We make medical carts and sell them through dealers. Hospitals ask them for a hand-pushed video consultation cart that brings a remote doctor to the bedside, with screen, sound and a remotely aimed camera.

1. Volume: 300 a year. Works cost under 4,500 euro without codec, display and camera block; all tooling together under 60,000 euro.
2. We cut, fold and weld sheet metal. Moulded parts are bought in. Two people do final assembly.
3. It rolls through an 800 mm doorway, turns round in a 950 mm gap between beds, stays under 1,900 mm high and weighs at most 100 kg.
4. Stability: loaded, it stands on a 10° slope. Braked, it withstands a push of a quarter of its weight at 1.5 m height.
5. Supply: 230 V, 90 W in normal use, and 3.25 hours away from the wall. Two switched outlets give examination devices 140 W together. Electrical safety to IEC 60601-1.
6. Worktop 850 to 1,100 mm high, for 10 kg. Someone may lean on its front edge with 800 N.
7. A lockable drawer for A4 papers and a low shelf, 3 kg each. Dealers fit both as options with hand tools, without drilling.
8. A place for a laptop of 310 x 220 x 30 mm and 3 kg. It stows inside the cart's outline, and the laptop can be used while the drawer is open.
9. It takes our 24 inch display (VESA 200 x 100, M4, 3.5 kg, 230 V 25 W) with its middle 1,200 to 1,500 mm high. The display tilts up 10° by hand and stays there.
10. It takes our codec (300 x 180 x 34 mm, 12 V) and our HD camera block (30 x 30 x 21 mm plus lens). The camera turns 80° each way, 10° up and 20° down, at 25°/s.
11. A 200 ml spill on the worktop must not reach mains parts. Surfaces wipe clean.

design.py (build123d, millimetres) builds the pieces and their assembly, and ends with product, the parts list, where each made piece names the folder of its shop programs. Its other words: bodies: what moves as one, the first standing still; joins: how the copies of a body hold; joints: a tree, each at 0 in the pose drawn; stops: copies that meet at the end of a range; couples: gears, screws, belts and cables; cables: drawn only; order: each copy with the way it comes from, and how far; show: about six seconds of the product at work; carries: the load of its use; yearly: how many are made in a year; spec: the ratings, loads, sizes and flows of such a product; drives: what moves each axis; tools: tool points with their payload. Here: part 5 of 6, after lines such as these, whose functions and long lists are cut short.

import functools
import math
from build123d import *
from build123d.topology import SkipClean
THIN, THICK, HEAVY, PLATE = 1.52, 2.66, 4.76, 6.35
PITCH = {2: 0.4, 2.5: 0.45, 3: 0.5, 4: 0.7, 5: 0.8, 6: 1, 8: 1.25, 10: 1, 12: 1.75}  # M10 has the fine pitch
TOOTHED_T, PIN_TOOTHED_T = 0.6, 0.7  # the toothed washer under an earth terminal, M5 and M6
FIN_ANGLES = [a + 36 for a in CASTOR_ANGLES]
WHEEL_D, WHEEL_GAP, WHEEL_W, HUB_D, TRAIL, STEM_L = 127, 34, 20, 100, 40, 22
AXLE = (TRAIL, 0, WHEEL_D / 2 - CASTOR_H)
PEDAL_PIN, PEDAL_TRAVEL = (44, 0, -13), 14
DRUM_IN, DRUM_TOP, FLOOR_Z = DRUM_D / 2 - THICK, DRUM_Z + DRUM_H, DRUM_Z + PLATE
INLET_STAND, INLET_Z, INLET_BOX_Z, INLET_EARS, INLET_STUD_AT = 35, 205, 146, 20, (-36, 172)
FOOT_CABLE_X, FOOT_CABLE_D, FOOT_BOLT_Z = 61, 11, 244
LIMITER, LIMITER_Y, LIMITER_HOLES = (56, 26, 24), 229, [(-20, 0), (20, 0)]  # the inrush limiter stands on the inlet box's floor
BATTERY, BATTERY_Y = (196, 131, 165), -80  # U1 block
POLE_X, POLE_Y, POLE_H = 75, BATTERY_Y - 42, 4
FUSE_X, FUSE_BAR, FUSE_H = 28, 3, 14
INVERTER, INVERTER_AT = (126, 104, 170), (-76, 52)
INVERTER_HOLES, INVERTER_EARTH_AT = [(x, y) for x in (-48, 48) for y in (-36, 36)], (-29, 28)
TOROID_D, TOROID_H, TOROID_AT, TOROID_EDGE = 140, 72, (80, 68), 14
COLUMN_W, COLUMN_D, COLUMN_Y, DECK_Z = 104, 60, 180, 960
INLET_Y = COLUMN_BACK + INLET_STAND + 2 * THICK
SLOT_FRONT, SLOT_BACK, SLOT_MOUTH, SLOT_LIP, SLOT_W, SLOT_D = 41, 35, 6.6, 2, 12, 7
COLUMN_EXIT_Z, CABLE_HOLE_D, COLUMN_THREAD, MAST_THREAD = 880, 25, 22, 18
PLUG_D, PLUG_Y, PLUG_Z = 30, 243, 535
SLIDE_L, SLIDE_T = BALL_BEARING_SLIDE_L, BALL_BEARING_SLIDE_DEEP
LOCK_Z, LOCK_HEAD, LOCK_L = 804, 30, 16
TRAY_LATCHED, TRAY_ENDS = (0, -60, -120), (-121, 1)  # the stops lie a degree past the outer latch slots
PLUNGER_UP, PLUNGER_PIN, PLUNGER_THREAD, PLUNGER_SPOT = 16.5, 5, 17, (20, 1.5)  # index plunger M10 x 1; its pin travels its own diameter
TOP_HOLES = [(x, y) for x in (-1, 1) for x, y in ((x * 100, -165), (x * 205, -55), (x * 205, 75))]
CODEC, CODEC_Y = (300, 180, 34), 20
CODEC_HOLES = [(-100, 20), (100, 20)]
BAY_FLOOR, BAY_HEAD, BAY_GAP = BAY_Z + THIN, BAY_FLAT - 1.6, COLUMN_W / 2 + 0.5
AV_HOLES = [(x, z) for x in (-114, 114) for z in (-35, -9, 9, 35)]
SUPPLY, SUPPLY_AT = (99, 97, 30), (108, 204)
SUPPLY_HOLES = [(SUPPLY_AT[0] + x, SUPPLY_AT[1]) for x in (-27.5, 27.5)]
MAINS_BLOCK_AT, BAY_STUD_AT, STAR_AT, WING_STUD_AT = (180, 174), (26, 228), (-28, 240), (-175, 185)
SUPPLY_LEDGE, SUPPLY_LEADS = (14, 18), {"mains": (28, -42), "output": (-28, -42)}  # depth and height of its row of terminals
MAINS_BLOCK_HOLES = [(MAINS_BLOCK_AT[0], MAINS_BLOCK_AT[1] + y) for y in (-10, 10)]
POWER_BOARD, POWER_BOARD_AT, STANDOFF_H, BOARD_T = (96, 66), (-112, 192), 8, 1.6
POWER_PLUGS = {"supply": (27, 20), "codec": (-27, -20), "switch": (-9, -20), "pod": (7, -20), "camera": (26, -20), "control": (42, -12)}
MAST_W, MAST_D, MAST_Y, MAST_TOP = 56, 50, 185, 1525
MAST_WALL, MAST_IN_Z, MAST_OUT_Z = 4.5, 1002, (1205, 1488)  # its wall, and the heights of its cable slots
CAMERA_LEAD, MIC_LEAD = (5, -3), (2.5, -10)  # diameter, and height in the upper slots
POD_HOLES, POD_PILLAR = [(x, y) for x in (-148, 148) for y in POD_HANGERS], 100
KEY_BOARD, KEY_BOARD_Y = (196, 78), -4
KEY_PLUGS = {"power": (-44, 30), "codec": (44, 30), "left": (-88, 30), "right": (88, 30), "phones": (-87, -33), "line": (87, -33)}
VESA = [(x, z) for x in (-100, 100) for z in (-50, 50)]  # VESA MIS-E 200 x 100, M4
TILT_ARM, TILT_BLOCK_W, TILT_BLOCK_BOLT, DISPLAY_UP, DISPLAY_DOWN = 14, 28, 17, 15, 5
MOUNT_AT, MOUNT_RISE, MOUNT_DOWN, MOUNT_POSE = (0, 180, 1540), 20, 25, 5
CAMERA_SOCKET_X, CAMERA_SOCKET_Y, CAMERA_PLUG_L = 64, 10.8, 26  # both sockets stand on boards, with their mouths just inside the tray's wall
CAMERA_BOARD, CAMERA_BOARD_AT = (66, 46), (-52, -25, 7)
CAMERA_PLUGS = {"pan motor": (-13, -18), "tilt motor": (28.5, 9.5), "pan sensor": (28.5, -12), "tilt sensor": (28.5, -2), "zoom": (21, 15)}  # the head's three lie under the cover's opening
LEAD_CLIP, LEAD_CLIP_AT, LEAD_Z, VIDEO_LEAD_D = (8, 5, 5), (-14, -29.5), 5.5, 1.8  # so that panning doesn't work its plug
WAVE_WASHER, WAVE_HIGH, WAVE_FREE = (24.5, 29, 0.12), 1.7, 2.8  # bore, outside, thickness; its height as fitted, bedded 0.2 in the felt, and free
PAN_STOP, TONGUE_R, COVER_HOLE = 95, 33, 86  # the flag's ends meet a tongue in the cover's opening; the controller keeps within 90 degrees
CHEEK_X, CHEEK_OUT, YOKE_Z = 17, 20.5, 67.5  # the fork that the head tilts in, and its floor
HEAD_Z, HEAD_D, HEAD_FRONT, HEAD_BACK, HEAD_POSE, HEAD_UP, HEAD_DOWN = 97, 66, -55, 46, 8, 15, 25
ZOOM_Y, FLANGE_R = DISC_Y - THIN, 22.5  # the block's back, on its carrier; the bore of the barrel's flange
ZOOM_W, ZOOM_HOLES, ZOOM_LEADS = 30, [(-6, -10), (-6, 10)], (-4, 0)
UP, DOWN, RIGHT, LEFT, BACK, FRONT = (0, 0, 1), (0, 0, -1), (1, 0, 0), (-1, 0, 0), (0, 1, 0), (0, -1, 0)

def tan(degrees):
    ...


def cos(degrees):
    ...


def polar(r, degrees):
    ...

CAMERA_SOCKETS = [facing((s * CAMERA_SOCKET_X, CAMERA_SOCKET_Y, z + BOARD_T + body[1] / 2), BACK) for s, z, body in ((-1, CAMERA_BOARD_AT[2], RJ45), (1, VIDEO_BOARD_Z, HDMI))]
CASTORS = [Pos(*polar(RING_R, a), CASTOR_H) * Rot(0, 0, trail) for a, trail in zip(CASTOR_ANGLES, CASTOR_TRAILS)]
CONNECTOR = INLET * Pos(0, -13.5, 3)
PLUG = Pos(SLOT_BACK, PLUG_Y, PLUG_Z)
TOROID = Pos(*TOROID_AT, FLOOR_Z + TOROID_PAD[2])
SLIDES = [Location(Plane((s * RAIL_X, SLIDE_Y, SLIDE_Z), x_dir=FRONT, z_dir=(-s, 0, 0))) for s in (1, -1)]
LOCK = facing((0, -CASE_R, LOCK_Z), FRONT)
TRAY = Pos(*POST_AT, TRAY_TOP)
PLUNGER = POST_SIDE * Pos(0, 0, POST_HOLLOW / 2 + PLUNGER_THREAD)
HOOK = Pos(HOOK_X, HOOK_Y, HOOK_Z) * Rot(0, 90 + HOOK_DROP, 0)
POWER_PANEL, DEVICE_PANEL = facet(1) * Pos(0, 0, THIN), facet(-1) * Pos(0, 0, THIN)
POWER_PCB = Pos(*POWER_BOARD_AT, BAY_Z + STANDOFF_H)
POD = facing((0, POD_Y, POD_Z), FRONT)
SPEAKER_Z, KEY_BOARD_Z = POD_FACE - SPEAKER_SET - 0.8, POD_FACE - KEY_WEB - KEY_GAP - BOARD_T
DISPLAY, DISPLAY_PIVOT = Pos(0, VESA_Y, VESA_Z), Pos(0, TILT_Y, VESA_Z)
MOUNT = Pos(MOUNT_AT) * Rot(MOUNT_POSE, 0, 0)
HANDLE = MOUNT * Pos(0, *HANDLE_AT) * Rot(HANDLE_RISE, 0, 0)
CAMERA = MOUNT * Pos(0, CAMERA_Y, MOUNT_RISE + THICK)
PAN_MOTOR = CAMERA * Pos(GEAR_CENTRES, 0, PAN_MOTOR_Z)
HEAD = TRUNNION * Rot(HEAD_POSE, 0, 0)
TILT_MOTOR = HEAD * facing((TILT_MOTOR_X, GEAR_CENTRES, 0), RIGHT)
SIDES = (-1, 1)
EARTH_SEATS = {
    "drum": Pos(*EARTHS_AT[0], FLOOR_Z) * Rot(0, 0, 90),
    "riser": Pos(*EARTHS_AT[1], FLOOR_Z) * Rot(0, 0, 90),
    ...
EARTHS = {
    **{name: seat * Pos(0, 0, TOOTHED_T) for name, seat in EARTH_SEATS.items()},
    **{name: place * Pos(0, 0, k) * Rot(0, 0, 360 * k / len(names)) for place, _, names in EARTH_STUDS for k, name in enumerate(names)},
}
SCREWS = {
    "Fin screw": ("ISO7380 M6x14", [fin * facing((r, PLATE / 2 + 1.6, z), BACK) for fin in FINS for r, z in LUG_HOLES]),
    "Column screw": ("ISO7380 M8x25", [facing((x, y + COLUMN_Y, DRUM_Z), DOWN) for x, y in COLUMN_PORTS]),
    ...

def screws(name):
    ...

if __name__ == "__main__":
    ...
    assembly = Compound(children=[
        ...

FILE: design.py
        *[screw for screw in screws("Fin screw")],  # Fin screw
        *[screw for screw in screws("Column screw")],  # Column screw
        *[screw for screw in screws("Foot screw")],  # Foot screw
        *[screw for screw in screws("Inlet box screw")],  # Inlet box screw
        *[screw for screw in screws("Inlet screw")],  # Inlet screw
        *[screw for screw in screws("Limiter screw")],  # Limiter screw
        *[screw for screw in screws("Cord clip screw")],  # Cord clip screw
        *[screw for screw in screws("Inverter screw")],  # Inverter screw
        *[screw for screw in screws("Transformer screw")],  # Transformer screw
        *[screw for screw in screws("Earth screw")],  # Earth screw
        *[screw for screw in screws("Strap screw")],  # Strap screw
        *[screw for screw in screws("Battery stop")],  # Battery stop
        *[screw for screw in screws("Pole screw")],  # Pole screw
        *[screw for screw in screws("Lid screw")],  # Lid screw
        *[screw for screw in screws("Strip screw")],  # Strip screw
        *[screw for screw in screws("Cleat screw")],  # Cleat screw
        *[screw for screw in screws("Plug clip screw")],  # Plug clip screw
        *[screw for screw in screws("Shelf screw")],  # Shelf screw
        *[screw for screw in screws("Case screw")],  # Case screw
        *[screw for screw in screws("Case floor screw")],  # Case floor screw
        *[screw for screw in screws("Skirt screw")],  # Skirt screw
        *[screw for screw in screws("Slide screw")],  # Slide screw
        *[screw for screw in screws("Drawer screw")],  # Drawer screw
        *[screw for screw in screws("Cam screw")],  # Cam screw
        *[screw for screw in screws("Pull screw")],  # Pull screw
        *[screw for screw in screws("Tray screw")],  # Tray screw
        *[screw for screw in screws("Spindle screw")],  # Spindle screw
        *[screw for screw in screws("Post screw")],  # Post screw
        *[screw for screw in screws("Mast screw")],  # Mast screw
        *[screw for screw in screws("Deck screw")],  # Deck screw
        *[screw for screw in screws("Neck screw")],  # Neck screw
        *[screw for screw in screws("Bay screw")],  # Bay screw
        *[screw for screw in screws("Bay floor screw")],  # Bay floor screw
        *[screw for screw in screws("Surface screw")],  # Surface screw
        *[screw for screw in screws("Cradle screw")],  # Cradle screw
        *[screw for screw in screws("Codec screw")],  # Codec screw
        *[screw for screw in screws("Hook screw")],  # Hook screw
        *[screw for screw in screws("Video switch screw")],  # Video switch screw
        *[screw for screw in screws("Panel screw")],  # Panel screw
        *[screw for screw in screws("Supply screw")],  # Supply screw
        *[screw for screw in screws("Power board screw")],  # Power board screw
        *[screw for screw in screws("Speaker screw")],  # Speaker screw
        *[screw for screw in screws("Keypad screw")],  # Keypad screw
        *[screw for screw in screws("Pod screw")],  # Pod screw
        *[screw for screw in screws("Pod hanger screw")],  # Pod hanger screw
        *[screw for screw in screws("Tilt block screw")],  # Tilt block screw
        *[screw for screw in screws("Display pivot bolt")],  # Display pivot bolt
        *[screw for screw in screws("Display screw")],  # Display screw
        *[screw for screw in screws("Microphone bracket screw")],  # Microphone bracket screw
        *[screw for screw in screws("Microphone screw")],  # Microphone screw
        *[screw for screw in screws("Mount block screw")],  # Mount block screw
        *[screw for screw in screws("Mount pivot bolt")],  # Mount pivot bolt
        *[screw for screw in screws("Camera cover screw")],  # Camera cover screw
        *[screw for screw in screws("Camera board screw")],  # Camera board screw
        *[screw for screw in screws("Video board screw")],  # Video board screw
        *[screw for screw in screws("Pan motor screw")],  # Pan motor screw
        *[screw for screw in screws("Turret screw")],  # Turret screw
        *[screw for screw in screws("Tilt wheel screw")],  # Tilt wheel screw
        *[screw for screw in screws("Tilt motor screw")],  # Tilt motor screw
        *[screw for screw in screws("Zoom block screw")],  # Zoom block screw
        *[screw for screw in screws("Head screw")],  # Head screw
    ])


# ================================================================ product
STEEL, SHEET, ALLOY, BAR, PROFILE = "mild steel S235", "steel DC01", "aluminium 5052-H32", "aluminium 6061-T6", "aluminium 6063-T6"
SILVER, BLUE, BLACK, DARK, ANODISED = "#b4b6b2 paint", "#1b2a8f paint", "black paint", "#3a3b3c paint", "aluminium"
CASTOR = "antistatic twin-wheel castor 127, M12 x 22 stem, total lock, 150 kg"
SLIDE = "ball-bearing drawer slide 35 x 250, full extension, with hold-in detent, 25 kg"
INDEX_PLUNGER = "index plunger M10x1, pin 5, travel 5, no rest position"
CAM_LOCK = "drawer cam lock M19 with a black 30 mm bezel"
STEPPER = "geared stepper motor 28BYJ-48, 12 V, 1:64, 0.034 N m"
MONITOR = "24 inch LCD monitor 1920 x 1080, 230 V 25 W, VESA 200 x 100"
SWITCHER = "video switch and scaler, HDMI, DVI, S-video and composite, with network feed-through, 12 V 8 W"
ZOOM = "HD camera block 1/3 inch with an aluminium back, 4x zoom, HDMI on a micro-coax plug, 5 V serial control, 12 V 3 W"
POWER_SUPPLY = "enclosed medical power supply 230 V to 12 V 75 W, with its terminal cover"
CORD_SET = "hospital-grade mains cord set 3 x 1.0 mm2, C13, 10 A 250 V"


def made(material, finish, *names):
    return {name: {"folder": name.lower().replace(" ", "_"), "material": material, "finish": finish} for name in names}


def unit(bought, finish, grams, *threads, **more):
    """A bought unit; each thread is (male, d, pitch, from, to)."""
    listed = {"threads": [dict(zip(("male", "d", "pitch", "from", "to"), thread)) for thread in threads]} if threads else {}
    return {"bought": bought, "finish": finish, "grams": grams, **listed, **more}


def female(d, depth, way, *places):
    return [(False, d, PITCH[d], list(p), list(Vector(p) + Vector(way) * depth)) for p in places]


def of(name, *numbers):
    """Copies by number; of a screw, all of them."""
    return [f"{name}-{k}" for k in numbers or range(1, len(SCREWS[name][1]) + 1)]


def upto(name, count):
    return of(name, *range(1, count + 1))


def firsts(*names):
    return [f"{name}-1" for name in names]


def pairs(*names):
    return [copy for name in names for copy in upto(name, 2)]


def at(place, x=0, y=0, z=0):
    return [round(v, 3) for v in (place * Pos(x, y, z)).position]


def along(place, way=UP):
    return [round(v, 5) for v in (place * Pos(way)).position - place.position]


def joined(kind, host, *guests):
    return [[guest, host, kind] for guest in guests]


def put(copies, way=UP, travel=60):
    return {"put": [copies] if isinstance(copies, str) else copies, "from": list(way), "travel": travel}


def steer(copy, *path):
    return {"put": [copy], "path": [list(move) for move in path]}


def drive(name, *further):
    """A step for each direction in which screws of this name go in; further moves lead out of a closed room."""
    size, places = SCREWS[name]
    ways = {}
    for copy, place in zip(of(name), places):
        ways.setdefault(tuple(along(place)), []).append(copy)
    travel = float(size.split("x")[-1]) + (10 if further else 4)
    return [{"put": copies, "path": [[travel * v for v in way], *map(list, further)]} if further else put(copies, way, travel) for way, copies in ways.items()]


def group(name, first, *steps):
    """Built aside, on its first piece."""
    return {"group": name, "steps": [{"put": [first] if isinstance(first, str) else first}, *steps]}


def hinge(name, on, moves, place, way, span=None, **more):
    return {"name": name, "type": "hinge", "on": on, "moves": moves, "at": at(place), "axis": along(place, way), **({"range": span} if span else {}), **more}


def slide(name, on, moves, place, **more):
    return {"name": name, "type": "slide", "on": on, "moves": moves, "at": at(place, z=SLIDE_T / 2), "axis": FRONT, "range": [0, SLIDE_L / 2], **more}


def castor(k):
    return [f"Castor {part}-{k}" for part in ("stem", "hood", "pedal", "hubs")] + of("Castor tyre", 2 * k - 1, 2 * k)


def radial(degrees):
    return (*polar(1, degrees), 0)


def terminals(*names):
    return [f"Earth terminal-{list(EARTHS).index(name) + 1}" for name in names]


def earthing(name):
    """The steps for a toothed washer, the ring terminal on it and their screw."""
    k, way = list(EARTH_SEATS).index(name) + 1, along(EARTH_SEATS[name])
    return [put(f"{piece}-{k}", way, 12) for piece in ("Toothed washer", "Earth terminal", "Earth screw")]


def clamping(k, springs):
    """The steps that go on a pivot's bolt from the right."""
    return [put(copy, RIGHT, 30) for copy in (f"Pivot sleeve-{k}", *springs, f"Pivot nut-{k}")]


FIVE = range(1, 6)
PIVOT_PARTS = ("Friction washer", "Thin friction washer", "Pressure plate", "Pivot sleeve", "Pivot nut")
CAMERA_UP, CAMERA_BACK, HEAD_REAR = along(CAMERA), along(CAMERA, BACK), along(HEAD, BACK)
CAMERA_DOWN, HEAD_FORE = along(CAMERA, DOWN), along(HEAD, FRONT)
POWER_OUT, POWER_IN, DEVICE_OUT = along(POWER_PANEL), along(POWER_PANEL, DOWN), along(DEVICE_PANEL)
AV_SOCKETS = upto("HDMI socket", 2) + upto("DVI socket", 2) + upto("USB socket", 2) + ["Network socket-1"] + upto("Audio socket", 3) + upto("S-video socket", 3) + upto("RCA socket", 4)

PIECES = {
    **made(STEEL, SILVER, "Drum floor", "Drum rim", "Fin", "Deck", "Deck collar", "Weld tab", "Hook tube", "Hook bracket"),
    **made("structural steel S355", SILVER, "Mount handle"),
    **made(SHEET, SILVER, "Drum", "Column foot", "Foot cap", "Inlet box", "Cord cleat", "Bay wall", "Bay front", "Bay floor", "Right wing top", "Left wing top", "Neck", "Neck vent", "Tilt clevis", "VESA plate", "Camera shelf"),
    **made(STEEL, BLUE, "Ring", "Ring lug", "Castor boss", "Drawer pull"),
    **made(SHEET, "zinc steel", "Battery strap"),
    **made(SHEET, BLACK, "Codec cradle"),
    **made(SHEET, DARK, "Microphone bracket", "Power panel", "Device panel", "Grille"),
    **made("stainless steel 304", "stainless steel", "Socket plate", "Lower socket plate", "Pressure plate"),
    **made(ALLOY, SILVER, "Shelf plate", "Shelf rim", "Shelf band", "Shelf heel", "Shelf gusset", "Case wall", "Case floor", "Case top", "Case band", "Case rail", "Case spine", "Case rib", "Lock keeper", "Drawer box", "Drawer front", "Tray plate", "Tray rim", "Pod back", "Pod collar"),
    **made(ALLOY, "#262728 paint", "Column strip"),
    **made(PROFILE, ANODISED, "Column", "Mast"),
    **made(BAR, SILVER, "Tray post"),
    **made(BAR, ANODISED, "Tilt block", "Pan wheel", "Tilt wheel", "Head barrel"),
    **made(ALLOY, "aluminium", "Zoom carrier"),
    **made(BAR, DARK, "Mount block"),
    **made("stainless steel 303", "stainless steel", "Tray spindle", "Tilt pin"),
    **made("acetal (POM)", "white plastic", "Pinion"),
    **made("ABS", "#cdcfcb plastic", "Work surface"),
    **made("ABS V0", "#cdcfcb plastic", "Drum lid"),
    **made("foam", "#8b8d8a rubber", "Lid seal"),  # closed-cell EPDM sponge
    **made("foam", "black rubber", "Roof seal"),
    **made("rubber EPDM", "#a6a8a4 rubber", "Lid mat"),
    **made("rubber EPDM", "#c6c8c5 rubber", "Surface mat"),
    **made("rubber EPDM", "black rubber", "Tray mat"),
    **made("silicone", "#2a34b0 rubber", "Key mat"),
    **made("ABS V0", "#eeeeee plastic", "Pod shell"),
    **made("ABS V0", "#c8cacb plastic", "Camera cover"),
    **made("ABS V0", "black plastic", "Camera tray", "Turret", "Head cap", "Lens hood"),
    **made("PA12", "black plastic", "Head cradle"),
    **made("FR4", "green", "Power board", "Keypad board", "Camera board", "Video board"),
    **{name: {"bought": size} for name, (size, _) in SCREWS.items()},
    "Castor stem": unit(CASTOR, "zinc steel", 95, (True, 12, 1.75, [0, 0, STEM_L], [0, 0, 0]), material="steel"),
    "Castor hood": unit(CASTOR, "#a9aba8 plastic", 345, material="PA6"),
    "Castor pedal": unit(CASTOR, "#4a4c4d plastic", 20, material="PA6"),
    "Castor hubs": unit(CASTOR, "#a9aba8 plastic", 230, material="PA6"),
    "Castor tyre": unit(CASTOR, "#48494a plastic", 95, material="polyurethane"),
    "Inverter": unit("medical charger and sine inverter with transfer switch, overload and low-battery cut-off, 12 V to 230 V 300 W", "#8d9092 paint", 3400, *female(5, 9, UP, *[(x, y, 0) for x, y in INVERTER_HOLES]), *female(5, 9, DOWN, (*INVERTER_EARTH_AT, INVERTER[2]))),
    "Transformer": unit("toroidal medical isolation transformer 230 V 630 VA with thermal fuse", "#2b2b2b plastic", 5200),
    "Transformer disc": unit("toroid mounting disc 110 x 8.5 x 1.5", "zinc steel", 110),
    "Transformer pad": unit("neoprene toroid mounting pad 116 x 8.5 x 2", "black rubber", 28, material="rubber CR"),
    "Battery": unit("sealed lead-acid battery 12 V 35 Ah, U1, M6 terminals", "#2e2f31 plastic", 10800, *female(6, 12, DOWN, *[(s * POLE_X, POLE_Y - BATTERY_Y, BATTERY[2] + POLE_H) for s in SIDES])),
    "Battery pad": unit("self-adhesive foam pad 180 x 40 x 6", "black rubber", 6, material="foam"),
    "Battery fuse": unit("battery terminal fuse 50 A 32 V in its holder, M6", "#b02020 plastic", 45, *female(6, 11, DOWN, (FUSE_X, 0, FUSE_H))),
    "Battery terminal": unit("ring terminal M6, 10 mm2", "tin", 3.5, material="copper"),
    "Earth terminal": unit("ring terminal M5, 1.5 mm2", "tin", 1.5, material="copper"),
    "Toothed washer": unit("serrated lock washer DIN 6798 A 5.3", "stainless steel", 0.2, material="stainless steel"),
    "Earth stud": {"bought": "STUD M5x12"},
    "Earth nut": {"bought": "ISO10511 M5"},
    "Transformer nut": {"bought": "ISO10511 M8"},
    "Fin washer": {"bought": "ISO7089 M6"},
    "Inlet pillar": unit("male-female hexagon standoff M4 x 35 + 8, 7 across flats, brass", "brass", 12, (True, 4, 0.7, [0, 0, INLET_STAND + 8], [0, 0, INLET_STAND]), *female(4, 9, UP, (0, 0, 0)), material="brass"),
    "Mains inlet": unit("medical C14 power entry module with two-pole switch and two fuses, 250 V 10 A", "black plastic", 30),
    "Inrush limiter": unit("enclosed inrush current limiter 230 V 5 A, 22 ohm with bypass relay and thermal fuse", "#8d9092 plastic", 45, *female(3, 7, UP, *[(x, y, 0) for x, y in LIMITER_HOLES])),
    "Cord connector": unit(CORD_SET, "#2a49c0 plastic", 35),
    "Mains plug": unit("hospital-grade mains plug 10 A 250 V", "#2a49c0 plastic", 50),
    "Plug cap": unit("push-on pin guard for a mains plug", "black plastic", 8),
    "Plug clip": unit("nylon tool clip 30", "#2a49c0 plastic", 4.5, material="PA6"),
    "Cord clip": unit("nylon P-clip 7", "white plastic", 1, material="PA6"),
    "Foot grommet": unit("open cable grommet, hole 11, wall 2.7", "black rubber", 0.6, material="rubber"),
    "Neck seal": unit("self-adhesive closed-cell EPDM sponge strip 4.5 x 12, 485 long", "black rubber", 4, material="foam"),
    "Bay seal": unit("self-adhesive closed-cell EPDM sponge strip 4.5 x 12, 124 long", "black rubber", 1, material="foam"),
    "Web grommet": unit("open cable grommet, hole 25, wall 3", "black rubber", 1.3, material="rubber"),
    "Column grommet": unit("open cable grommet, hole 25, wall 5", "black rubber", 1.6, material="rubber"),
    "Blind grommet": unit("blind grommet, hole 14, wall 5", "black rubber", 1, material="rubber"),
    "Bay grommet": unit("split oval cable grommet, hole 60 x 24, wall 1.5", "black rubber", 2.8, material="rubber"),
    "Mast grommet": unit("split oval cable grommet, hole 25 x 44, wall 4.5", "black rubber", 2.7, material="rubber"),
    "Camera lead bushing": unit("split oval strain relief bushing, hole 20 x 36, wall 4.5, round cords 5 and 2.5", "black rubber", 6, material="rubber"),
    "Display lead bushing": unit("split oval strain relief bushing, hole 20 x 36, wall 4.5, round cord 6", "black rubber", 6, material="rubber"),
    "Slot nut": unit("T-slot nut M6 with spring ball, slot 6", "zinc steel", 6, *female(6, 6, DOWN, (0, 0, 1)), material="steel"),
    "Cable brush": unit("snap-in brush cable grommet 34 x 34", "black plastic", 8, material="PA6"),
    "Slide cabinet rail": unit(SLIDE, "zinc steel", 92, material="zinc steel"),
    "Slide middle rail": unit(SLIDE, "zinc steel", 88, material="zinc steel"),
    "Slide drawer rail": unit(SLIDE, "zinc steel", 70, material="zinc steel"),
    "Clinch nut": {"bought": "CLINCH M4"},
    "Small clinch nut": {"bought": "CLINCH M3"},
    "Lock barrel": unit(CAM_LOCK, "black paint", 28, (True, 19, 1, [0, 0, 0], [0, 0, -LOCK_L]), material="zinc"),
    "Lock plug": unit(CAM_LOCK, "blackened steel", 16, *female(4, 9, UP, (0, 0, -LOCK_L - 2.2)), material="zinc"),
    "Lock cam": unit("straight cam 35 for a cam lock, 7 mm square", "zinc steel", 9, material="steel"),
    "Cam washer": unit("large washer 4.3 x 12 x 1", "zinc steel", 0.8, material="steel"),
    "Lock nut": unit("cam lock nut M19 x 1", "zinc steel", 4, (False, 19, 1, [0, 0, 0], [0, 0, -3]), material="steel"),
    "Tray stop pin": {"bought": "ISO2338 8x14"},
    "Spindle washer": unit("fender washer 8.4 x 35 x 2.5", "stainless steel", 18, material="stainless steel"),
    "Tray bush": unit("flanged plain bush 25 x 28 x 16.5", "#3c3c3c plastic", 4, material="acetal (POM)"),
    "Plunger body": unit(INDEX_PLUNGER, "zinc steel", 11, (True, 10, 1, [0, 0, -1], [0, 0, -PLUNGER_THREAD]), material="zinc steel"),
    "Plunger": unit(INDEX_PLUNGER, "black plastic", 10, material="steel pin, blackened, with a pa6 knob"),
    "Plunger nut": {"bought": "ISO4035 M10x1"},
    "Surface insert": {"bought": "INSERT M5x8"},
    "Codec": unit("video conferencing codec 1080p with RS-232 camera and control ports, 12 V 30 W", "black plastic", 1400, *female(4, 7, UP, *[(x, y - CODEC_Y, 0) for x, y in CODEC_HOLES])),
    "Hook plug": unit("ribbed tube plug 19", "black plastic", 3, material="LDPE"),
    "Video switch": unit(SWITCHER, "zinc steel", 820, *female(3, 5, DOWN, *[(x, z, 0) for x, z in AV_HOLES])),
    **{f"{name} socket": unit(SWITCHER, "black plastic", 0.2) for name in ("HDMI", "USB", "Network", "Audio", "S-video")},
    "DVI socket": unit(SWITCHER, "white plastic", 3),
    "RCA socket": unit(SWITCHER, "brass", 3),
    "Outlet": unit("IEC appliance outlet, sheet F, 10 A, snap-in", "black plastic", 12, material="PA6"),
    "Outlet switch": unit("rocker switch 13 x 19, 250 V 6 A, snap-in", "black plastic", 5, material="PA6"),
    "Outlet breaker": unit("thermal circuit breaker 250 V 0.7 A, push to reset", "black plastic", 12, (True, 12, 1, [0, 0, 0], [0, 0, -12])),
    "Breaker nut": {"bought": "ISO4035 M12x1"},
    "Equipotential pin": unit("equipotential pin DIN 42801, M6", "brass", 8, (True, 6, 1, [0, 0, 0], [0, 0, -10]), material="brass"),
    "Pin washer": unit("serrated lock washer DIN 6798 A 6.4", "stainless steel", 0.3, material="stainless steel"),
    "Pin terminal": unit("ring terminal M6, 1.5 mm2", "tin", 1.7, material="copper"),
    "Pin nut": {"bought": "ISO4035 M6"},
    "Device socket": unit("snap-in DVI panel socket", "black plastic", 18, material="PA6"),
    "Terminal cover": unit(POWER_SUPPLY, "clear", 3, material="PC"),
    "Supply": unit(POWER_SUPPLY, "aluminium", 250, *female(3, 5, UP, *[(x - SUPPLY_AT[0], 0, 0) for x, _ in SUPPLY_HOLES])),
    "Mains block": unit("shrouded 3-pole distribution terminal block 250 V 16 A", "#8d9092 plastic", 22, *female(3, 7, UP, *[(0, y - MAINS_BLOCK_AT[1], 0) for _, y in MAINS_BLOCK_HOLES])),
    "Standoff": {"bought": "STANDOFF M3x8"},
    "Battery meter": unit("remote battery meter with main button, 12 V, snap-in", "#dcdedc plastic", 45, material="ABS"),
    "Pod insert": {"bought": "INSERT M3x6"},
    "Pod pillar": unit("hex standoff M3 x 100, male and female", "aluminium", 7, (True, 3, 0.5, [0, 0, POD_PILLAR + 6], [0, 0, POD_PILLAR]), *female(3, 9, UP, (0, 0, 0)), material="aluminium"),
    "Pod spacer": unit("spacer sleeve 4.3 x 8 x 18", "aluminium", 2, material="aluminium"),
    "Speaker": unit("2.5 inch full-range loudspeaker, square frame, 8 ohm 5 W", "black plastic", 137),
    "Headphone jack": unit("panel jack socket 6.35 mm stereo", "black plastic", 7, (True, 10, 0.75, [0, 0, 0], [0, 0, -9])),
    "Headphone jack nut": {"bought": "ISO4035 M10x0.75"},
    "Line jack": unit("panel jack socket 3.5 mm stereo", "black plastic", 2, (True, 6, 1, [0, 0, 0], [0, 0, -8])),
    "Line jack nut": {"bought": "ISO4035 M6"},
    "Display": unit(MONITOR, "black plastic", 2700, *female(4, 10, FRONT, *[(x, 0, z) for x, z in VESA])),
    "Screen": unit(MONITOR, "#4d5a63 plastic", 800, material="glass"),
    "No-pushing sign": unit("self-adhesive no-pushing safety sign, 25 across", "white plastic", 0.14, material="PVC"),
    "Friction washer": unit("friction lining washer 8.2 x 22 x 3", "#3c3c3c plastic", 1.4, material="phenolic laminate"),
    "Thin friction washer": unit("friction lining washer 8.2 x 22 x 1", "#3c3c3c plastic", 0.5, material="phenolic laminate"),
    "Pivot sleeve": unit("spacer sleeve 8.2 x 12 x 5", "stainless steel", 2.4, material="stainless steel"),
    "Disc spring": unit("disc spring DIN 2093 A 16 x 8.2 x 0.9", "blackened steel", 1, material="spring steel"),
    "Light disc spring": unit("disc spring DIN 2093 B 16 x 8.2 x 0.6", "blackened steel", 0.7, material="spring steel"),
    "Pivot nut": {"bought": "ISO10511 M8"},
    "Microphone": unit("boundary microphone, electret, with lead", "black plastic", 45, *female(4, 8, UP, (0, 0, 0))),
    "Handle knob": unit("push-on ball knob 16 with tolerance ring, bore 8", "black plastic", 2.5, material="PA6"),
    "Tripod insert": unit("brass heat-set insert 1/4-20 x 9", "brass", 1.5, (False, 6.35, 1.27, [0, 0, 0], [0, 0, -9]), material="brass"),
    "Tripod screw": unit("button head screw 1/4-20 UNC x 3/8", "stainless steel", 4, (True, 6.35, 1.27, [0, 0, 0], [0, 0, -9.5]), material="stainless steel"),
    "Camera socket": unit("shielded RJ45 jack, right-angle, for a board", "tin", 5),
    "Camera plug": unit("moulded RJ45 plug of the camera's lead", "black plastic", 6, material="PC"),
    "Video socket": unit("HDMI type A receptacle, right-angle, for a board", "tin", 2),
    "Video plug": unit("moulded HDMI type A plug of the camera's lead", "black plastic", 10, material="PVC"),
    "Lead clip": unit("self-adhesive nylon clip for a lead of 1.8", "white plastic", 0.2, material="PA6"),
    "Camera foot": unit("self-adhesive rubber foot 12 x 2.5, bore 6.4", "black rubber", 0.25, material="rubber EPDM"),
    "Drag ring": unit("self-adhesive felt washer 24 x 30 x 1", "#dcdedc plastic", 0.07, material="felt"),
    "Drag spring": unit(f"wave washer 24.5 x 29 x 0.12, three waves, free height {WAVE_FREE}, 1.6 N/mm", "stainless steel", 0.2, material="stainless spring steel 301", flexible=True),
    "Turret sleeve": unit("spacer sleeve 3.2 x 5 x 35", "brass", 3.4, material="brass"),
    "Turret washer": {"bought": "ISO7089 M3"},
    "Cheek sleeve": unit("spacer sleeve 2.7 x 4 x 3.5", "brass", 0.2, material="brass"),
    "Pan motor": unit(STEPPER, "zinc steel", 35),
    "Tilt motor": unit(STEPPER, "zinc steel", 35),
    "Motor shaft": unit(STEPPER, "brass", 3, material="brass"),
    **{f"Pan bearing {ring} ring": {"bought": "BEARING 6802"} for ring in ("outer", "inner")},
    **{f"Tilt bearing {ring} ring": {"bought": "BEARING 684"} for ring in ("outer", "inner")},
    "Pan circlip": unit("external circlip DIN 471 15 x 1", "blackened steel", 0.7, material="spring steel", flexible=True),
    "Tilt clip": {"bought": "DIN6799 2.3"},
    "Cradle insert": {"bought": "INSERT M3x4"},
    "Tilt set screw": {"bought": "ISO4026 M3x6"},
    "Zoom block washer": {"bought": "ISO7089 M2"},
    "Home sensor": unit("slotted optical sensor 5 V, 3 mm gap, with leads", "black plastic", 0.5),
    "Zoom block": unit(ZOOM, "black plastic", 48, *female(2, 5, FRONT, *[(x, ZOOM_Y, z) for x, z in ZOOM_HOLES])),
    "Lens": unit(ZOOM, "#10141c plastic", 2, material="glass"),
}

BODIES = {
    "frame": ["Drum floor-1"],
    **{f"castor {k}": of("Castor hood", k) for k in FIVE},
    **{f"wheels {k}": castor(k)[3:] for k in FIVE},
    **{f"pedal {k}": of("Castor pedal", k) for k in FIVE},
    "right middle rail": ["Slide middle rail-1"],
    "left middle rail": ["Slide middle rail-2"],
    "drawer": [*upto("Slide drawer rail", 2), *upto("Clinch nut", 4), *firsts("Drawer box", "Drawer front", "Drawer pull", "Lock barrel", "Lock nut"), *of("Drawer screw"), *of("Pull screw")],
    "lock plug": firsts("Lock plug", "Lock cam", "Cam washer", "Cam screw"),
    "tray": [*firsts("Tray plate", "Tray rim", "Tray mat", "Tray stop pin", "Tray spindle", "Spindle washer", "Spindle screw"), *of("Tray screw")],
    "plunger": ["Plunger-1"],
    "display": [*firsts("Tilt clevis", "VESA plate", "Display", "Screen", "No-pushing sign", "Display pivot bolt", *PIVOT_PARTS), *upto("Disc spring", 4), "Earth stud-3", *terminals("display"), "Earth nut-3", *of("Display screw")],
    "camera base": [
        *firsts("Camera shelf", "Mount handle", "Handle knob", "Mount pivot bolt", "Camera tray", "Tripod insert", "Tripod screw", "Camera cover", "Camera board", "Pan motor", "Home sensor", "Camera socket", "Camera plug", "Video board", "Video socket", "Video plug", "Lead clip", "Drag ring"),
        *[f"{name}-2" for name in PIVOT_PARTS], *upto("Light disc spring", 2), *upto("Pan bearing outer ring", 2), *upto("Camera foot", 4), *of("Camera cover screw"), *of("Camera board screw"), *of("Video board screw"), *of("Pan motor screw")],
    "pan pinion": firsts("Motor shaft", "Pinion"),
    "turret": [*firsts("Pan wheel", "Pan circlip", "Drag spring", "Turret", "Tilt wheel"), *pairs("Pan bearing inner ring", "Tilt bearing outer ring", "Turret sleeve", "Turret washer", "Cheek sleeve"), *of("Turret screw"), *of("Tilt wheel screw")],
    "head": [
        *firsts("Tilt pin", "Tilt set screw", "Cradle insert", "Head cradle", "Tilt motor", "Zoom carrier", "Zoom block", "Lens", "Head barrel", "Head cap", "Lens hood"), "Home sensor-2",
        *pairs("Tilt bearing inner ring", "Tilt clip", "Zoom block washer"), *of("Tilt motor screw"), *of("Zoom block screw"), *of("Head screw")],
    "tilt pinion": ["Motor shaft-2", "Pinion-2"],
}

JOINS = [
    *joined("weld", "Drum-1", "Drum floor-1", "Column foot-1", "Drum rim-1", *upto("Fin", 5)),
    *joined("weld", "Column foot-1", "Drum floor-1", "Drum rim-1", "Foot cap-1"),
    *joined("weld", "Ring-1", *upto("Ring lug", 5), *upto("Castor boss", 5)),
    *joined("weld", "Shelf plate-1", *firsts("Shelf rim", "Shelf band"), *upto("Shelf gusset", 2)),
    *joined("weld", "Shelf heel-1", "Shelf rim-1", *upto("Shelf gusset", 2)),
    *joined("weld", "Case wall-1", "Case spine-1", *upto("Case rail", 2), *upto("Case rib", 2)),
    *joined("weld", "Case top-1", *firsts("Case wall", "Case band", "Case spine", "Lock keeper"), *upto("Case rail", 2)),
    *joined("weld", "Drawer box-1", "Drawer front-1"),
    *joined("weld", "Tray plate-1", "Tray rim-1"),
    *joined("weld", "Hook bracket-1", "Hook tube-1"),
    *joined("weld", "Bay wall-1", *upto("Bay front", 2), *firsts("Right wing top", "Left wing top"), *of("Weld tab", 1, 2, 9, 10, 11, 12)),
    *joined("weld", "Left wing top-1", "Weld tab-3", "Bay front-2"), *joined("weld", "Right wing top-1", "Weld tab-4", "Bay front-1"),
    *joined("weld", "Neck-1", "Neck vent-1", *of("Weld tab", 5, 6, 7, 8)),
    ["Deck collar-1", "Deck-1", "weld"], ["Tilt clevis-1", "VESA plate-1", "weld"], ["Mount handle-1", "Camera shelf-1", "weld"],
    ["Lid mat-1", "Drum lid-1", "rests"], ["Surface mat-1", "Work surface-1", "glue"], ["Tray mat-1", "Tray plate-1", "glue"], ["Pod collar-1", "Pod shell-1", "rests"],
    ["Lid seal-1", "Foot cap-1", "glue"], ["Roof seal-1", "Neck vent-1", "glue"], ["Neck seal-1", "Neck-1", "glue"], *joined("glue", "Deck-1", *upto("Bay seal", 2)),  # self-adhesive
    *joined("glue", "Camera tray-1", "Drag ring-1", "Lead clip-1", *upto("Camera foot", 4)),  # likewise
    ["Battery pad-1", "Battery strap-1", "glue"], ["Mains plug-1", "Plug clip-1", "clamp"],
    ["Cord connector-1", "Mains inlet-1", "press"],  # plugged in by hand and held by its contacts and the cord clip
    ["Plug cap-1", "Mains plug-1", "rests"],
    ["Cable brush-1", "Column strip-1", "snap"], ["Battery meter-1", "Neck-1", "snap"],
    *joined("snap", "Power panel-1", *upto("Outlet", 2), "Outlet switch-1"),
    *joined("snap", "Device panel-1", *upto("Device socket", 3)),
    ["Camera socket-1", "Camera board-1", "solder"], ["Video socket-1", "Video board-1", "solder"], ["Camera plug-1", "Camera socket-1", "snap"],
    ["Video plug-1", "Video socket-1", "press"],  # plugged in by hand and held by the shell's springs
    *joined("press", "Tray post-1", *upto("Tray bush", 2)),
    *joined("press", "Work surface-1", *upto("Surface insert", len(TOP_HOLES))),  # knurled, and melted in
    *joined("press", "Drawer box-1", *upto("Clinch nut", 4)),
    *joined("press", "Column foot-1", *of("Clinch nut", 5, 6, 7, 8)),
    *joined("press", "Inlet box-1", "Clinch nut-9", *upto("Small clinch nut", 2), "Earth stud-1"),
    *joined("press", "Bay wall-1", *of("Small clinch nut", *range(3, 11))),
    *joined("press", "Bay floor-1", *upto("Standoff", 4), *of("Earth stud", 2, 5)), ["Earth stud-3", "VESA plate-1", "press"], ["Earth stud-4", "Left wing top-1", "press"], ["Earth stud-6", "Power panel-1", "press"],
    ["Tray stop pin-1", "Tray plate-1", "press"], ["Hook plug-1", "Hook tube-1", "press"], ["Handle knob-1", "Mount handle-1", "press"],
    *joined("press", "Pod shell-1", *upto("Pod insert", 4)), ["Tripod insert-1", "Camera tray-1", "press"], ["Cradle insert-1", "Head cradle-1", "press"],  # knurled, and melted in
    *joined("glue", "Pod shell-1", *upto("Grille", 2)),
    ["No-pushing sign-1", "Display-1", "glue"], ["No-pushing sign-2", "Mast-1", "glue"],  # self-adhesive
    *joined("press", "Camera tray-1", *upto("Pan bearing outer ring", 2)),
    *joined("press", "Turret-1", *pairs("Tilt bearing outer ring", "Turret sleeve", "Cheek sleeve")),
    ["Pinion-1", "Motor shaft-1", "press"], ["Pinion-2", "Motor shaft-2", "press"],
    ["Home sensor-1", "Camera tray-1", "glue"], ["Home sensor-2", "Head cradle-1", "glue"], *joined("snap", "Head barrel-1", "Lens hood-1", "Head cap-1"),
    ["Lens-1", "Zoom block-1", "glue"],  # the front element comes bonded into the block
]

JOINTS = [
    *[hinge(f"swivel {k}", "frame", f"castor {k}", place, UP) for k, place in zip(FIVE, CASTORS)],
    *[hinge(f"wheel {k}", f"castor {k}", f"wheels {k}", place * Pos(AXLE), BACK) for k, place in zip(FIVE, CASTORS)],
    *[hinge(f"brake {k}", f"castor {k}", f"pedal {k}", place * Pos(PEDAL_PIN), BACK, [0, PEDAL_TRAVEL], holds_by=[f"Castor pedal-{k}", f"Castor hood-{k}"]) for k, place in zip(FIVE, CASTORS)],
    # the drawer runs on both slides, whose middle rails move together
    slide("right slide", "frame", "right middle rail", SLIDES[0]),
    slide("left slide", "frame", "left middle rail", SLIDES[1], after={"right slide": SLIDE_L / 2}),
    slide("drawer", "right middle rail", "drawer", SLIDES[0]),
    hinge("lock", "drawer", "lock plug", LOCK, UP, [0, 90], holds_by=["Lock plug-1", "Lock barrel-1"]),
    {"name": "tray latch", "type": "slide", "on": "frame", "moves": "plunger", "at": at(PLUNGER), "axis": LEFT, "range": [0, PLUNGER_PIN]},  # its own spring pushes it back
    hinge("tray swing", "frame", "tray", TRAY, UP, list(TRAY_ENDS), after={"tray latch": PLUNGER_PIN}, holds_by=["Plunger-1", "Tray spindle-1"]),
    # four disc springs give 965 N on two linings: 4.7 N m against the display's 2 N m, which they still hold after 0.6 of wear
    hinge("display tilt", "frame", "display", DISPLAY_PIVOT, RIGHT, [-DISPLAY_UP, DISPLAY_DOWN], holds_by=["Friction washer-1", "Tilt block-1"]),
    # two light ones give 380 N: 1.8 N m against the camera's 0.2 N m, and 21 N on the handle
    hinge("mount tilt", "frame", "camera base", MOUNT, RIGHT, [-MOUNT_POSE, MOUNT_DOWN - MOUNT_POSE], holds_by=["Friction washer-2", "Mount block-1"]),
    # the wave washer presses on the felt with 1.8 N: 0.007 N m of drag, and 0.009 on a felt 0.3 thicker
    # that keeps the turret, as its heavy nose keeps the head, from rattling in the gears' play; the controller steps through that play at each reversal
    hinge("pan", "camera base", "turret", CAMERA, UP, [-PAN_STOP, PAN_STOP]),
    hinge("pan motor", "camera base", "pan pinion", PAN_MOTOR, UP),
    hinge("tilt", "turret", "head", HEAD, RIGHT, [-HEAD_UP - HEAD_POSE, HEAD_DOWN - HEAD_POSE]),
    hinge("tilt motor", "head", "tilt pinion", TILT_MOTOR, UP),
]

ORDER = [
    group("foot", "Column foot-1", put(of("Clinch nut", 5, 6, 7, 8), FRONT, 20)),
    {"put": ["Drum floor-1"]}, put("@foot", BACK, 80), put("Drum-1", UP, 240), put("Drum rim-1"), put("Foot cap-1"),
    *[put(f"Fin-{k}", radial(a)) for k, a in zip(FIVE, FIN_ANGLES)],
    group("ring", "Ring-1", put(upto("Castor boss", 5), DOWN), *[put(f"Ring lug-{k}", radial(a + 180)) for k, a in zip(FIVE, FIN_ANGLES)]),
    put("@ring", DOWN, 160), *[put(of("Fin washer", 2 * k - 1, 2 * k), radial(a + 90), 10) for k, a in zip(FIVE, FIN_ANGLES)], *drive("Fin screw"),
    *[put(castor(k), DOWN, 30) for k in FIVE],
    put(upto("Foot grommet", 2), BACK, 20),
    group("column", "Column-1", *[put(of("Slot nut", *pair), UP, DECK_Z) for pair in ((1, 2, 13, 14), (3, 4, 15), (5, 6), (7, 8), (9, 10), (11, 12))],
          put("Web grommet-1", FRONT, 40), put(["Column grommet-1", *upto("Blind grommet", 2)], BACK, 20), put("Column strip-1", FRONT), *drive("Strip screw"), put("Cable brush-1", FRONT), put(upto("Cord cleat", 2), BACK), *drive("Cleat screw"), put("Plug clip-1", BACK), *drive("Plug clip screw")),
    put("@column", UP, 240), *drive("Column screw"), *drive("Foot screw"),
    *earthing("drum"), *earthing("riser"), *earthing("to inverter"), *earthing("column"),
    steer("Inverter-1", (30, -52, 0), (0, 0, 240)), *drive("Inverter screw"), *earthing("inverter"),
    *[steer(copy, (-8, -70, 0), (0, 0, 240)) for copy in ("Transformer pad-1", "Transformer-1", "Transformer pad-2", "Transformer disc-1")], *drive("Transformer screw"), put("Transformer nut-1", UP, 20),
    group("strap", "Battery strap-1", put("Battery pad-1", DOWN, 180)),
    *drive("Battery stop"), steer("Battery-1", (0, 0, 8), (0, 10, 0), (0, 0, 240)), put("@strap", UP, 240), *drive("Strap screw"),
    put("Battery fuse-1"), put(upto("Battery terminal", 2)), *drive("Pole screw"),
    group("inlet box", "Inlet box-1", put(["Clinch nut-9", *upto("Small clinch nut", 2)], FRONT, 40), put("Earth stud-1", BACK, 20), put("Mains inlet-1", BACK, 30), *drive("Inlet screw"), put(terminals("inlet box"), FRONT, 40), put("Earth nut-1", FRONT, 40),
          put("Inrush limiter-1", FRONT, 40), *drive("Limiter screw")),
    put(upto("Inlet pillar", 4), BACK, 12), steer("@inlet box", (0, 40, 0), (0, 0, 130)), *drive("Inlet box screw"), put("Cord connector-1", BACK, 20), put("Cord clip-1", BACK, 20), *drive("Cord clip screw"),
    put("Lid seal-1", FRONT, 80), put("Drum lid-1"), *drive("Lid screw"), put("Lid mat-1"),
    group("plunger", firsts("Plunger body", "Plunger"), put("Plunger nut-1", RIGHT, 25)),
    group("post", "Tray post-1", put("Tray bush-1", DOWN, 30), put("Tray bush-2", UP, 30), put("Tray spindle-1", DOWN, 80), put("Spindle washer-1", UP, 20), *drive("Spindle screw"), put("@plunger", LEFT, 30)),
    group("mast", "Mast-1", put("Mast grommet-1", BACK, 20)),
    group("deck", "Deck-1", put("Deck collar-1", UP, 20), put("@mast"), *drive("Mast screw"), put("@post", DOWN), *drive("Post screw")),
    put("@deck"), *drive("Deck screw"), *earthing("mast"), *earthing("deck"),
    group("neck", "Neck-1", put("Neck vent-1", UP, 90), put(of("Weld tab", 5, 6, 7, 8), DOWN, 20), put("Battery meter-1", FRONT, 20), put("Roof seal-1", UP, 20), put("Neck seal-1", DOWN, 20)),
    put("@neck", UP, 580), *drive("Neck screw"),
    group("power panel", "Power panel-1", put("Earth stud-6", POWER_OUT, 20), *[put(copy, POWER_IN, 20) for copy in (*terminals("power panel"), "Earth nut-6")],
          put([*upto("Outlet", 2), *firsts("Outlet switch", "Outlet breaker", "Equipotential pin")], POWER_OUT, 40), *[put(copy, POWER_IN, 35) for copy in firsts("Breaker nut", "Pin washer", "Pin terminal", "Pin nut")]),
    group("device panel", "Device panel-1", put(upto("Device socket", 3), DEVICE_OUT, 30)),
    group("bay wall", "Bay wall-1", put(of("Small clinch nut", 3, 4, 5, 6), POWER_IN, 10), put(of("Small clinch nut", 7, 8, 9, 10), along(DEVICE_PANEL, DOWN), 10)),
    group("wing top", "Left wing top-1", put("Earth stud-4", UP, 20)),
    group("bay", "@bay wall", put(["Right wing top-1", "@wing top"]), put(upto("Bay front", 2), FRONT, 20), put(upto("Weld tab", 4), UP, 20), put(of("Weld tab", 9, 10, 11, 12), DOWN, 20),
          put(terminals("bay"), DOWN, 140), put("Earth nut-4", DOWN, 140), put(upto("Bay grommet", 2), FRONT, 20),
          *[steer(plate, (0, -24, 0), (0, 0, -140)) for plate in firsts("Socket plate", "Lower socket plate")], {"put": ["Video switch-1", *AV_SOCKETS], "path": [[0, -24, 0], [0, 0, -140]]}, *drive("Video switch screw"),
          put("@power panel", POWER_OUT, 40), put("@device panel", DEVICE_OUT, 40), *drive("Panel screw")),
    steer("@bay", (0, 0, -12), (0, 160, 0)), *drive("Bay screw"), put("Bay seal-1", LEFT, 20), put("Bay seal-2", RIGHT, 20),
    group("bay floor", "Bay floor-1", put([*upto("Standoff", 4), *of("Earth stud", 2, 5)], DOWN, 20), *[put(terminals(name), UP, 20) for name in ("bay floor", "to block", "to column", "to bay", "to deck", "to mast")], put(of("Earth nut", 2, 5), UP, 20),
          put(firsts("Supply", "Terminal cover")), put("Mains block-1"), *drive("Supply screw"), put("Power board-1"), *drive("Power board screw")),
    steer("@bay floor", (0, 0, -45), (0, 160, 0)), *drive("Bay floor screw"),
    group("work surface", "Work surface-1", put(upto("Surface insert", len(TOP_HOLES)), DOWN, 20), put("Surface mat-1")),
    steer("@work surface", (0, 0, 14), (0, -220, 0)), *drive("Surface screw"),
    group("cradle", "Codec cradle-1", put("Codec-1"), *drive("Codec screw")),
    steer("@cradle", (0, -2, 0), (0, 0, -60)), *drive("Cradle screw"), *drive("Skirt screw"),
    group("hook", "Hook bracket-1", put("Hook tube-1", RIGHT, 20), put("Hook plug-1", along(HOOK), 20)),
    put("@hook", DOWN), *drive("Hook screw"),
    group("tray", "Tray plate-1", put("Tray rim-1", DOWN, 20), put("Tray mat-1"), put("Tray stop pin-1", UP, 20)),
    put("@tray", DOWN, 20), *drive("Tray screw", (0, 0, -20)),
    group("case", "Case top-1", put("Case wall-1", DOWN, 100), put([*upto("Case rail", 2), "Case spine-1"], DOWN, 100), put(upto("Case rib", 2), BACK, 20), put("Lock keeper-1", DOWN, 20), put("Case band-1", FRONT, 20),
          *[put([f"Slide {rail} rail-{k}" for rail in ("cabinet", "middle")], DOWN, 70) for k in (1, 2)],
          *[steer(f"Slide screw-{k}", (30 * way, 0, 0), (0, 0, -60)) for k, way in zip((1, 2, 3, 4), (-1, -1, 1, 1))]),
    put("@case", FRONT), *drive("Case screw", (0, 0, -80)), put("Case floor-1", DOWN, 20), *drive("Case floor screw"),
    group("drawer", "Drawer box-1", put("Drawer front-1", FRONT), put("Drawer pull-1", FRONT), *drive("Pull screw"), put(firsts("Lock barrel", "Lock plug"), FRONT, 30), put("Lock nut-1", BACK, 30),
          put("Lock cam-1", BACK, 20), put("Cam washer-1", BACK, 20), *drive("Cam screw"), put(of("Clinch nut", 1, 2), LEFT, 20), put(of("Clinch nut", 3, 4), RIGHT, 20),
          put("Slide drawer rail-1", RIGHT), put("Slide drawer rail-2", LEFT), *drive("Drawer screw")),
    put("@drawer", FRONT, 420),
    group("shelf", "Shelf plate-1", put("Shelf rim-1", UP, 30), put("Shelf band-1", FRONT, 20), put(upto("Shelf gusset", 2), DOWN, 30), put("Shelf heel-1", BACK, 20)),
    put("@shelf", FRONT), *drive("Shelf screw"),
    group("pod", "Pod shell-1", put(upto("Pod insert", 4), BACK, 130), put(upto("Grille", 2), FRONT, 20), put(firsts("Headphone jack", "Line jack"), FRONT, 20), put(firsts("Headphone jack nut", "Line jack nut"), BACK, 130),
          put(upto("Speaker", 2), BACK, 130), *drive("Speaker screw"), put("Key mat-1", BACK, 130), put("Keypad board-1", BACK, 130), *drive("Keypad screw"), put(upto("Pod pillar", 4), BACK, 110)),
    steer("@pod", (0, 0, 3), (0, -100, 0)), put(upto("Pod spacer", 2), BACK, 30), put("Pod back-1", BACK), *drive("Pod screw"), *drive("Pod hanger screw"), put("Pod collar-1", UP, 400),
    *[put([f"Display lead bushing-{k}", f"Camera lead bushing-{k}"], way, 20) for k, way in ((1, LEFT), (2, RIGHT))], *earthing("strap"),
    put("Tilt block-1", FRONT), *drive("Tilt block screw"),
    group("display bracket", "VESA plate-1", put("Tilt clevis-1", BACK), put("Earth stud-3", FRONT, 20), put(terminals("display"), BACK, 20), put("Earth nut-3", BACK, 20), steer("Pressure plate-1", (-10, 0, 0), (0, 40, 0))),
    put("@display bracket", FRONT), put(firsts("Friction washer", "Thin friction washer"), UP, 40), *drive("Display pivot bolt"), *clamping(1, upto("Disc spring", 4)),
    put("Mount block-1"), *drive("Mount block screw"),
    group("optics", "Head cradle-1", put("Cradle insert-1", along(HEAD), 20), put("Zoom carrier-1", HEAD_FORE), put(firsts("Zoom block", "Lens"), HEAD_FORE), put(pairs("Zoom block washer"), HEAD_REAR, 10), *drive("Zoom block screw"),
          put("Home sensor-2", LEFT, 20), put(["Tilt motor-1", "Motor shaft-2"], LEFT, 40), *drive("Tilt motor screw")),
    group("head", "Turret-1", put(pairs("Turret sleeve"), CAMERA_DOWN, 40), put(pairs("Cheek sleeve"), RIGHT, 20), put("Pan wheel-1", CAMERA_DOWN), put(pairs("Turret washer"), CAMERA_UP, 10), *drive("Turret screw"),
          steer("Tilt wheel-1", (-3, 0, 0), [50 * v for v in CAMERA_UP]), *drive("Tilt wheel screw"),
          *[put([f"Tilt bearing {ring} ring-{k}" for ring in ("outer", "inner")], way, 20) for k, way in ((1, LEFT), (2, RIGHT))],
          put("@optics", CAMERA_UP), put("Tilt pin-1", RIGHT), put(pairs("Tilt clip"), along(HEAD), 8), put("Tilt set screw-1", along(HEAD), 10), put("Pinion-2", RIGHT, 20),
          put("Head barrel-1", HEAD_FORE, 110), *drive("Head screw"), put("Head cap-1", HEAD_REAR, 40), put("Lens hood-1", HEAD_FORE, 20)),
    group("camera board", "Camera board-1", put("Camera socket-1", CAMERA_UP, 20)),
    group("video board", "Video board-1", put("Video socket-1", CAMERA_UP, 20)),
    # the head's four leads are plugged in through the cover's opening before its spindle goes home; with the circlip off it lifts out again
    group("camera", "Camera tray-1", put("Tripod insert-1", CAMERA_DOWN, 20),
          put(firsts("Pan bearing outer ring", "Pan bearing inner ring"), CAMERA_DOWN, 30), put(["Pan bearing outer ring-2", "Pan bearing inner ring-2"], CAMERA_UP, 20), put(firsts("Drag ring", "Lead clip"), CAMERA_UP, 30),
          put("@camera board", CAMERA_UP), *drive("Camera board screw"), put("@video board", CAMERA_UP), *drive("Video board screw"), put("Home sensor-1", CAMERA_UP),
          put(firsts("Pan motor", "Motor shaft"), CAMERA_UP), *drive("Pan motor screw"), put("Pinion-1", CAMERA_UP, 20),
          put("Camera cover-1", CAMERA_UP), *drive("Camera cover screw"), put("Drag spring-1", CAMERA_UP, 20), put("@head", CAMERA_UP), put(["Pan circlip-1", *upto("Camera foot", 4)], CAMERA_DOWN, 20)),
    group("camera shelf", "Camera shelf-1", put("Mount handle-1", RIGHT, 80), put("Handle knob-1", along(HANDLE, BACK), 20), put("@camera", CAMERA_UP), put("Tripod screw-1", CAMERA_DOWN, 20),
          steer("Pressure plate-2", (-10, 0, 0), [50 * v for v in CAMERA_DOWN])),
    put("@camera shelf", CAMERA_UP), put(["Friction washer-2", "Thin friction washer-2"], [-v for v in CAMERA_BACK], 70), *drive("Mount pivot bolt"), *clamping(2, upto("Light disc spring", 2)),
    put(firsts("Camera plug", "Video plug"), CAMERA_BACK, 20),
    put(firsts("Display", "Screen"), FRONT), *drive("Display screw"), put("Microphone bracket-1", LEFT), *drive("Microphone bracket screw"), put("Microphone-1"), *drive("Microphone screw"),
    put("Mains plug-1", DOWN), put("Plug cap-1", UP, 30),
    put("No-pushing sign-1", FRONT, 20), put("No-pushing sign-2", BACK, 20),
]


def on(body, place, *points):
    return [(body, (place * Pos(point)).position) for point in points]


def cable(d, finish, *way):
    """A cable through corners, each rounded to more than three diameters; a bare point belongs to the frame."""
    bodies, points = zip(*[corner if isinstance(corner[0], str) else ("frame", Vector(corner)) for corner in way])
    heads = [(b - a).normalized() for a, b in zip(points, points[1:])]
    through = [(bodies[0], points[0], heads[0])]
    for body, point, before, after in zip(bodies[1:], points[1:], heads, heads[1:]):
        back = max(3.3 * d * tan(before.get_angle(after) / 2), d)
        through += [(body, point - before * back, before), (body, point + after * back, after)]
    through.append((bodies[-1], points[-1], heads[-1]))
    return {"d": d, "finish": finish, "through": [[body, [round(v, 2) for v in point], [round(v, 4) for v in head]] for body, point, head in through]}


def twin(lead, apart):
    """A lead and its return, side by side."""
    return [{**lead, "through": [[body, [round(v, 2) for v in Vector(point) + Vector(apart) * s / 2], head] for body, point, head in lead["through"]]} for s in SIDES]


def power_plug(name, high):
    """Down into a plug of the power board from the given height."""
    x, y, z = at(POWER_PCB, *POWER_PLUGS[name], BOARD_T)
    return [(x, y, high), (x, y, z)]


def key_plug(name, behind):
    x, y = KEY_PLUGS[name]
    return on("frame", POD * Pos(x, y + KEY_BOARD_Y, KEY_BOARD_Z), (0, 0, -behind), (0, 0, 0))


def camera_plug(name, high, x=0):
    return on("camera base", CAMERA * Pos(CAMERA_BOARD_AT) * Pos(*CAMERA_PLUGS[name], BOARD_T), (x, 0, high), (x, 0, 0))


def panel_wire(finish, start, end):
    """A link behind the power panel from one tab to another, each (u, v, depth)."""
    return cable(2, finish, *on("frame", POWER_PANEL, (*start[:2], -start[2]), (*start[:2], -38), (*end[:2], -38), (*end[:2], -end[2])))


def earth(name, *beyond, body="frame"):
    """Points in line with an earth terminal's barrel, so far beyond its end."""
    return on(body, EARTHS[name], *[(16 + x, 0, 1.9) for x in beyond])


def from_codec(port, run_z, x, y):
    """From the codec's back, round the column and up through the deck at (x, y)."""
    return [(port, CODEC_Y + CODEC[1] / 2, run_z), (port, y, run_z), (x, y, run_z)]


def up_the_mast(x, y, z, inside_y, out_z):
    return [(x, y, MAST_IN_Z + z), (x, inside_y, MAST_IN_Z + z), (x, inside_y, out_z)]


def to_camera(s):
    """A loop from the mast's side to a plug at the camera's back."""
    return [(s * 68, MAST_Y, CAMERA_LEAD_Z), (s * 66, 258, 1530), *on("camera base", CAMERA * CAMERA_SOCKETS[s > 0], (0, 0, 65), (0, 0, CAMERA_PLUG_L))]


def through_spindle(x, y):
    return [*on("camera base", CAMERA, (x, y, LEAD_Z)), *on("turret", CAMERA, (x, y, YOKE_Z + 3))]


GREY, RUBBER, RED, BROWN, NEUTRAL, EARTHED = "#8b8d8a rubber", "black rubber", "#b02020 rubber", "#6b4423 rubber", "#2a49c0 rubber", "#7ea829 rubber"
CAMERA_LEAD_Z, MIC_LEAD_Z = MAST_OUT_Z[1] + CAMERA_LEAD[1], MAST_OUT_Z[1] + MIC_LEAD[1]
BLOCK_TOP, INVERTER_TOP, LIMITER_TOP = BAY_FLOOR + 16, FLOOR_Z + INVERTER[2], INLET_BOX_Z + THICK + LIMITER[2]
MAINS_IN, SUPPLY_OUT = [at(Pos(*SUPPLY_AT, BAY_FLOOR), *place, SUPPLY_LEDGE[1]) for place in SUPPLY_LEADS.values()]
PRIMARY, SECONDARY = [at(TOROID, *polar(TOROID_D / 2 - TOROID_EDGE / 2, a), TOROID_H - TOROID_EDGE * (1 - cos(30))) for a in (90, 180)]  # on its shoulder, clear of disc and pad

# Mains 230 V, 2.7 A: cord, inlet with its switch and fuses, inrush limiter (325 V on 24 ohm: 14 A at the first peak), isolation transformer, charger and inverter.
# Earth, 1.5 mm2: from the inlet to its box and to the drum's floor, and from there to the inverter's case and to a stud in the bay's floor. A wire from that stud feeds the mains block's earth pole,
# and so the outlets, the equipotential pin, the power panel's stud, and the third cores of the display's and the supply's leads: 2.2 m of wire and eight joints, under 0.05 ohm.
# From the star stud beside it a wire each goes to column, bay, deck and mast, and a strap from the mast to the display's plate. Every seat is masked before coating or anodising.
# Battery 12 V, 35 Ah, 30 A at most: 50 A fuse on the plus pole, charger and inverter. The meter's main button switches the inverter, and so every load; the inverter also cuts off on overload and on a flat battery.
# Isolated 230 V, 1.3 A: inverter, mains block, then the display, the 12 V supply, and the two outlets through a 0.7 A breaker and their switch.
# 12 V, 6.2 A: supply, power board with a fuse for each of codec (4 A), video switch (1 A), pod (2 A) and camera (1 A).
# The supply's lead ends in a Mini-Fit Jr plug (9 A), which fits no outlet; the outlets and the keypad board's inlet are JST VH (10 A), and the speakers' plugs JST PH.
# Signals: the rear sockets, the network's among them, reach the codec through the video switch; the codec has leads to display, camera, microphone and pod.
# Pod: the keypad board reads 16 keys, talks to the codec's control port through an RS-232 transceiver, and its amplifier drives both speakers; the jacks hang on it.
# Camera 12 V, 0.6 A, with the RS-232 pair from the codec's camera port, which joins it on the power board: camera board and its transceiver.
# Four MOSFETs for each stepper (60 mA a phase), 5 V for both home sensors, 12 V and the controller's second serial port for the zoom block.
# a micro-coax lead from the zoom block to the video board and its HDMI socket; its plug, 13 x 4 x 1.5, goes lengthwise through cradle, spindle and tray.
# The leads of the codec, the bay's floor and the camera's head are long enough to be plugged in before these go to their places; that slack isn't drawn
CABLES = [
    cable(7, GREY, at(CONNECTOR, -26, 0, 15), (80, INLET_Y + 18, 191.5), (80, INLET_Y + 5, 240), (4, INLET_Y + 5, 240), (-6, INLET_Y + 2, 300), (34, 222, 400), (52, 222, 520), (26, 229, 698), (-26, 229, 698), (-46, 226, 560), (-26, 222, 365), (26, 222, 365), (48, 216, 520), (26, 215, 698), (-26, 215, 698), (-40, 215, 560), (-26, 214, 358), (35, 222, 358), (SLOT_BACK, PLUG_Y, 450), at(PLUG, z=-42)),
    *[cable(2.5, finish, (13.55, y, INLET_Z - 8), (24, y, INLET_Z - 8), (24, y, LIMITER_TOP)) for finish, y in ((BROWN, 230), (NEUTRAL, 235))],
    cable(6, RUBBER, (LIMITER[0] / 2, 234, 160), (48, 234, 160), (FOOT_CABLE_X, 234, INLET_Z), (FOOT_CABLE_X, 138, INLET_Z), (*PRIMARY[:2], 165), PRIMARY),
    cable(3, EARTHED, (-13.55, 233, INLET_Z), (-FOOT_CABLE_X, 233, INLET_Z), (-FOOT_CABLE_X, 170, INLET_Z), (-FOOT_CABLE_X, 170, FLOOR_Z + TOOTHED_T + 1.9), *earth("drum", 0)),
    cable(3, EARTHED, (-13.55, INLET_Y - 4.6, 222), *earth("inlet box", 34, 0)),
    cable(3, EARTHED, *earth("riser", 0, 17), (26, 165, 75), (-14, 165, 75), (-14, 165, 800), (-5, 165, 850), (-5, 165, COLUMN_EXIT_Z), (-5, BAY_STUD_AT[1], COLUMN_EXIT_Z), *earth("bay floor", 13, 0)),
    cable(3, EARTHED, *earth("to inverter", 0, 11), *earth("inverter", 22, 0)),
    cable(3, EARTHED, *earth("to block", 0, 11), (53, BAY_STUD_AT[1], 859), (160, 172, 859), (180, 172, 859), (180, 172, BLOCK_TOP)),
    cable(3, EARTHED, *earth("to column", 0, 26), *earth("column", 12, 0)),
    cable(3, EARTHED, *earth("to bay", 0, 18), (-110, 240, 846), (-135, 215, 900), *earth("bay", 13, 0)),
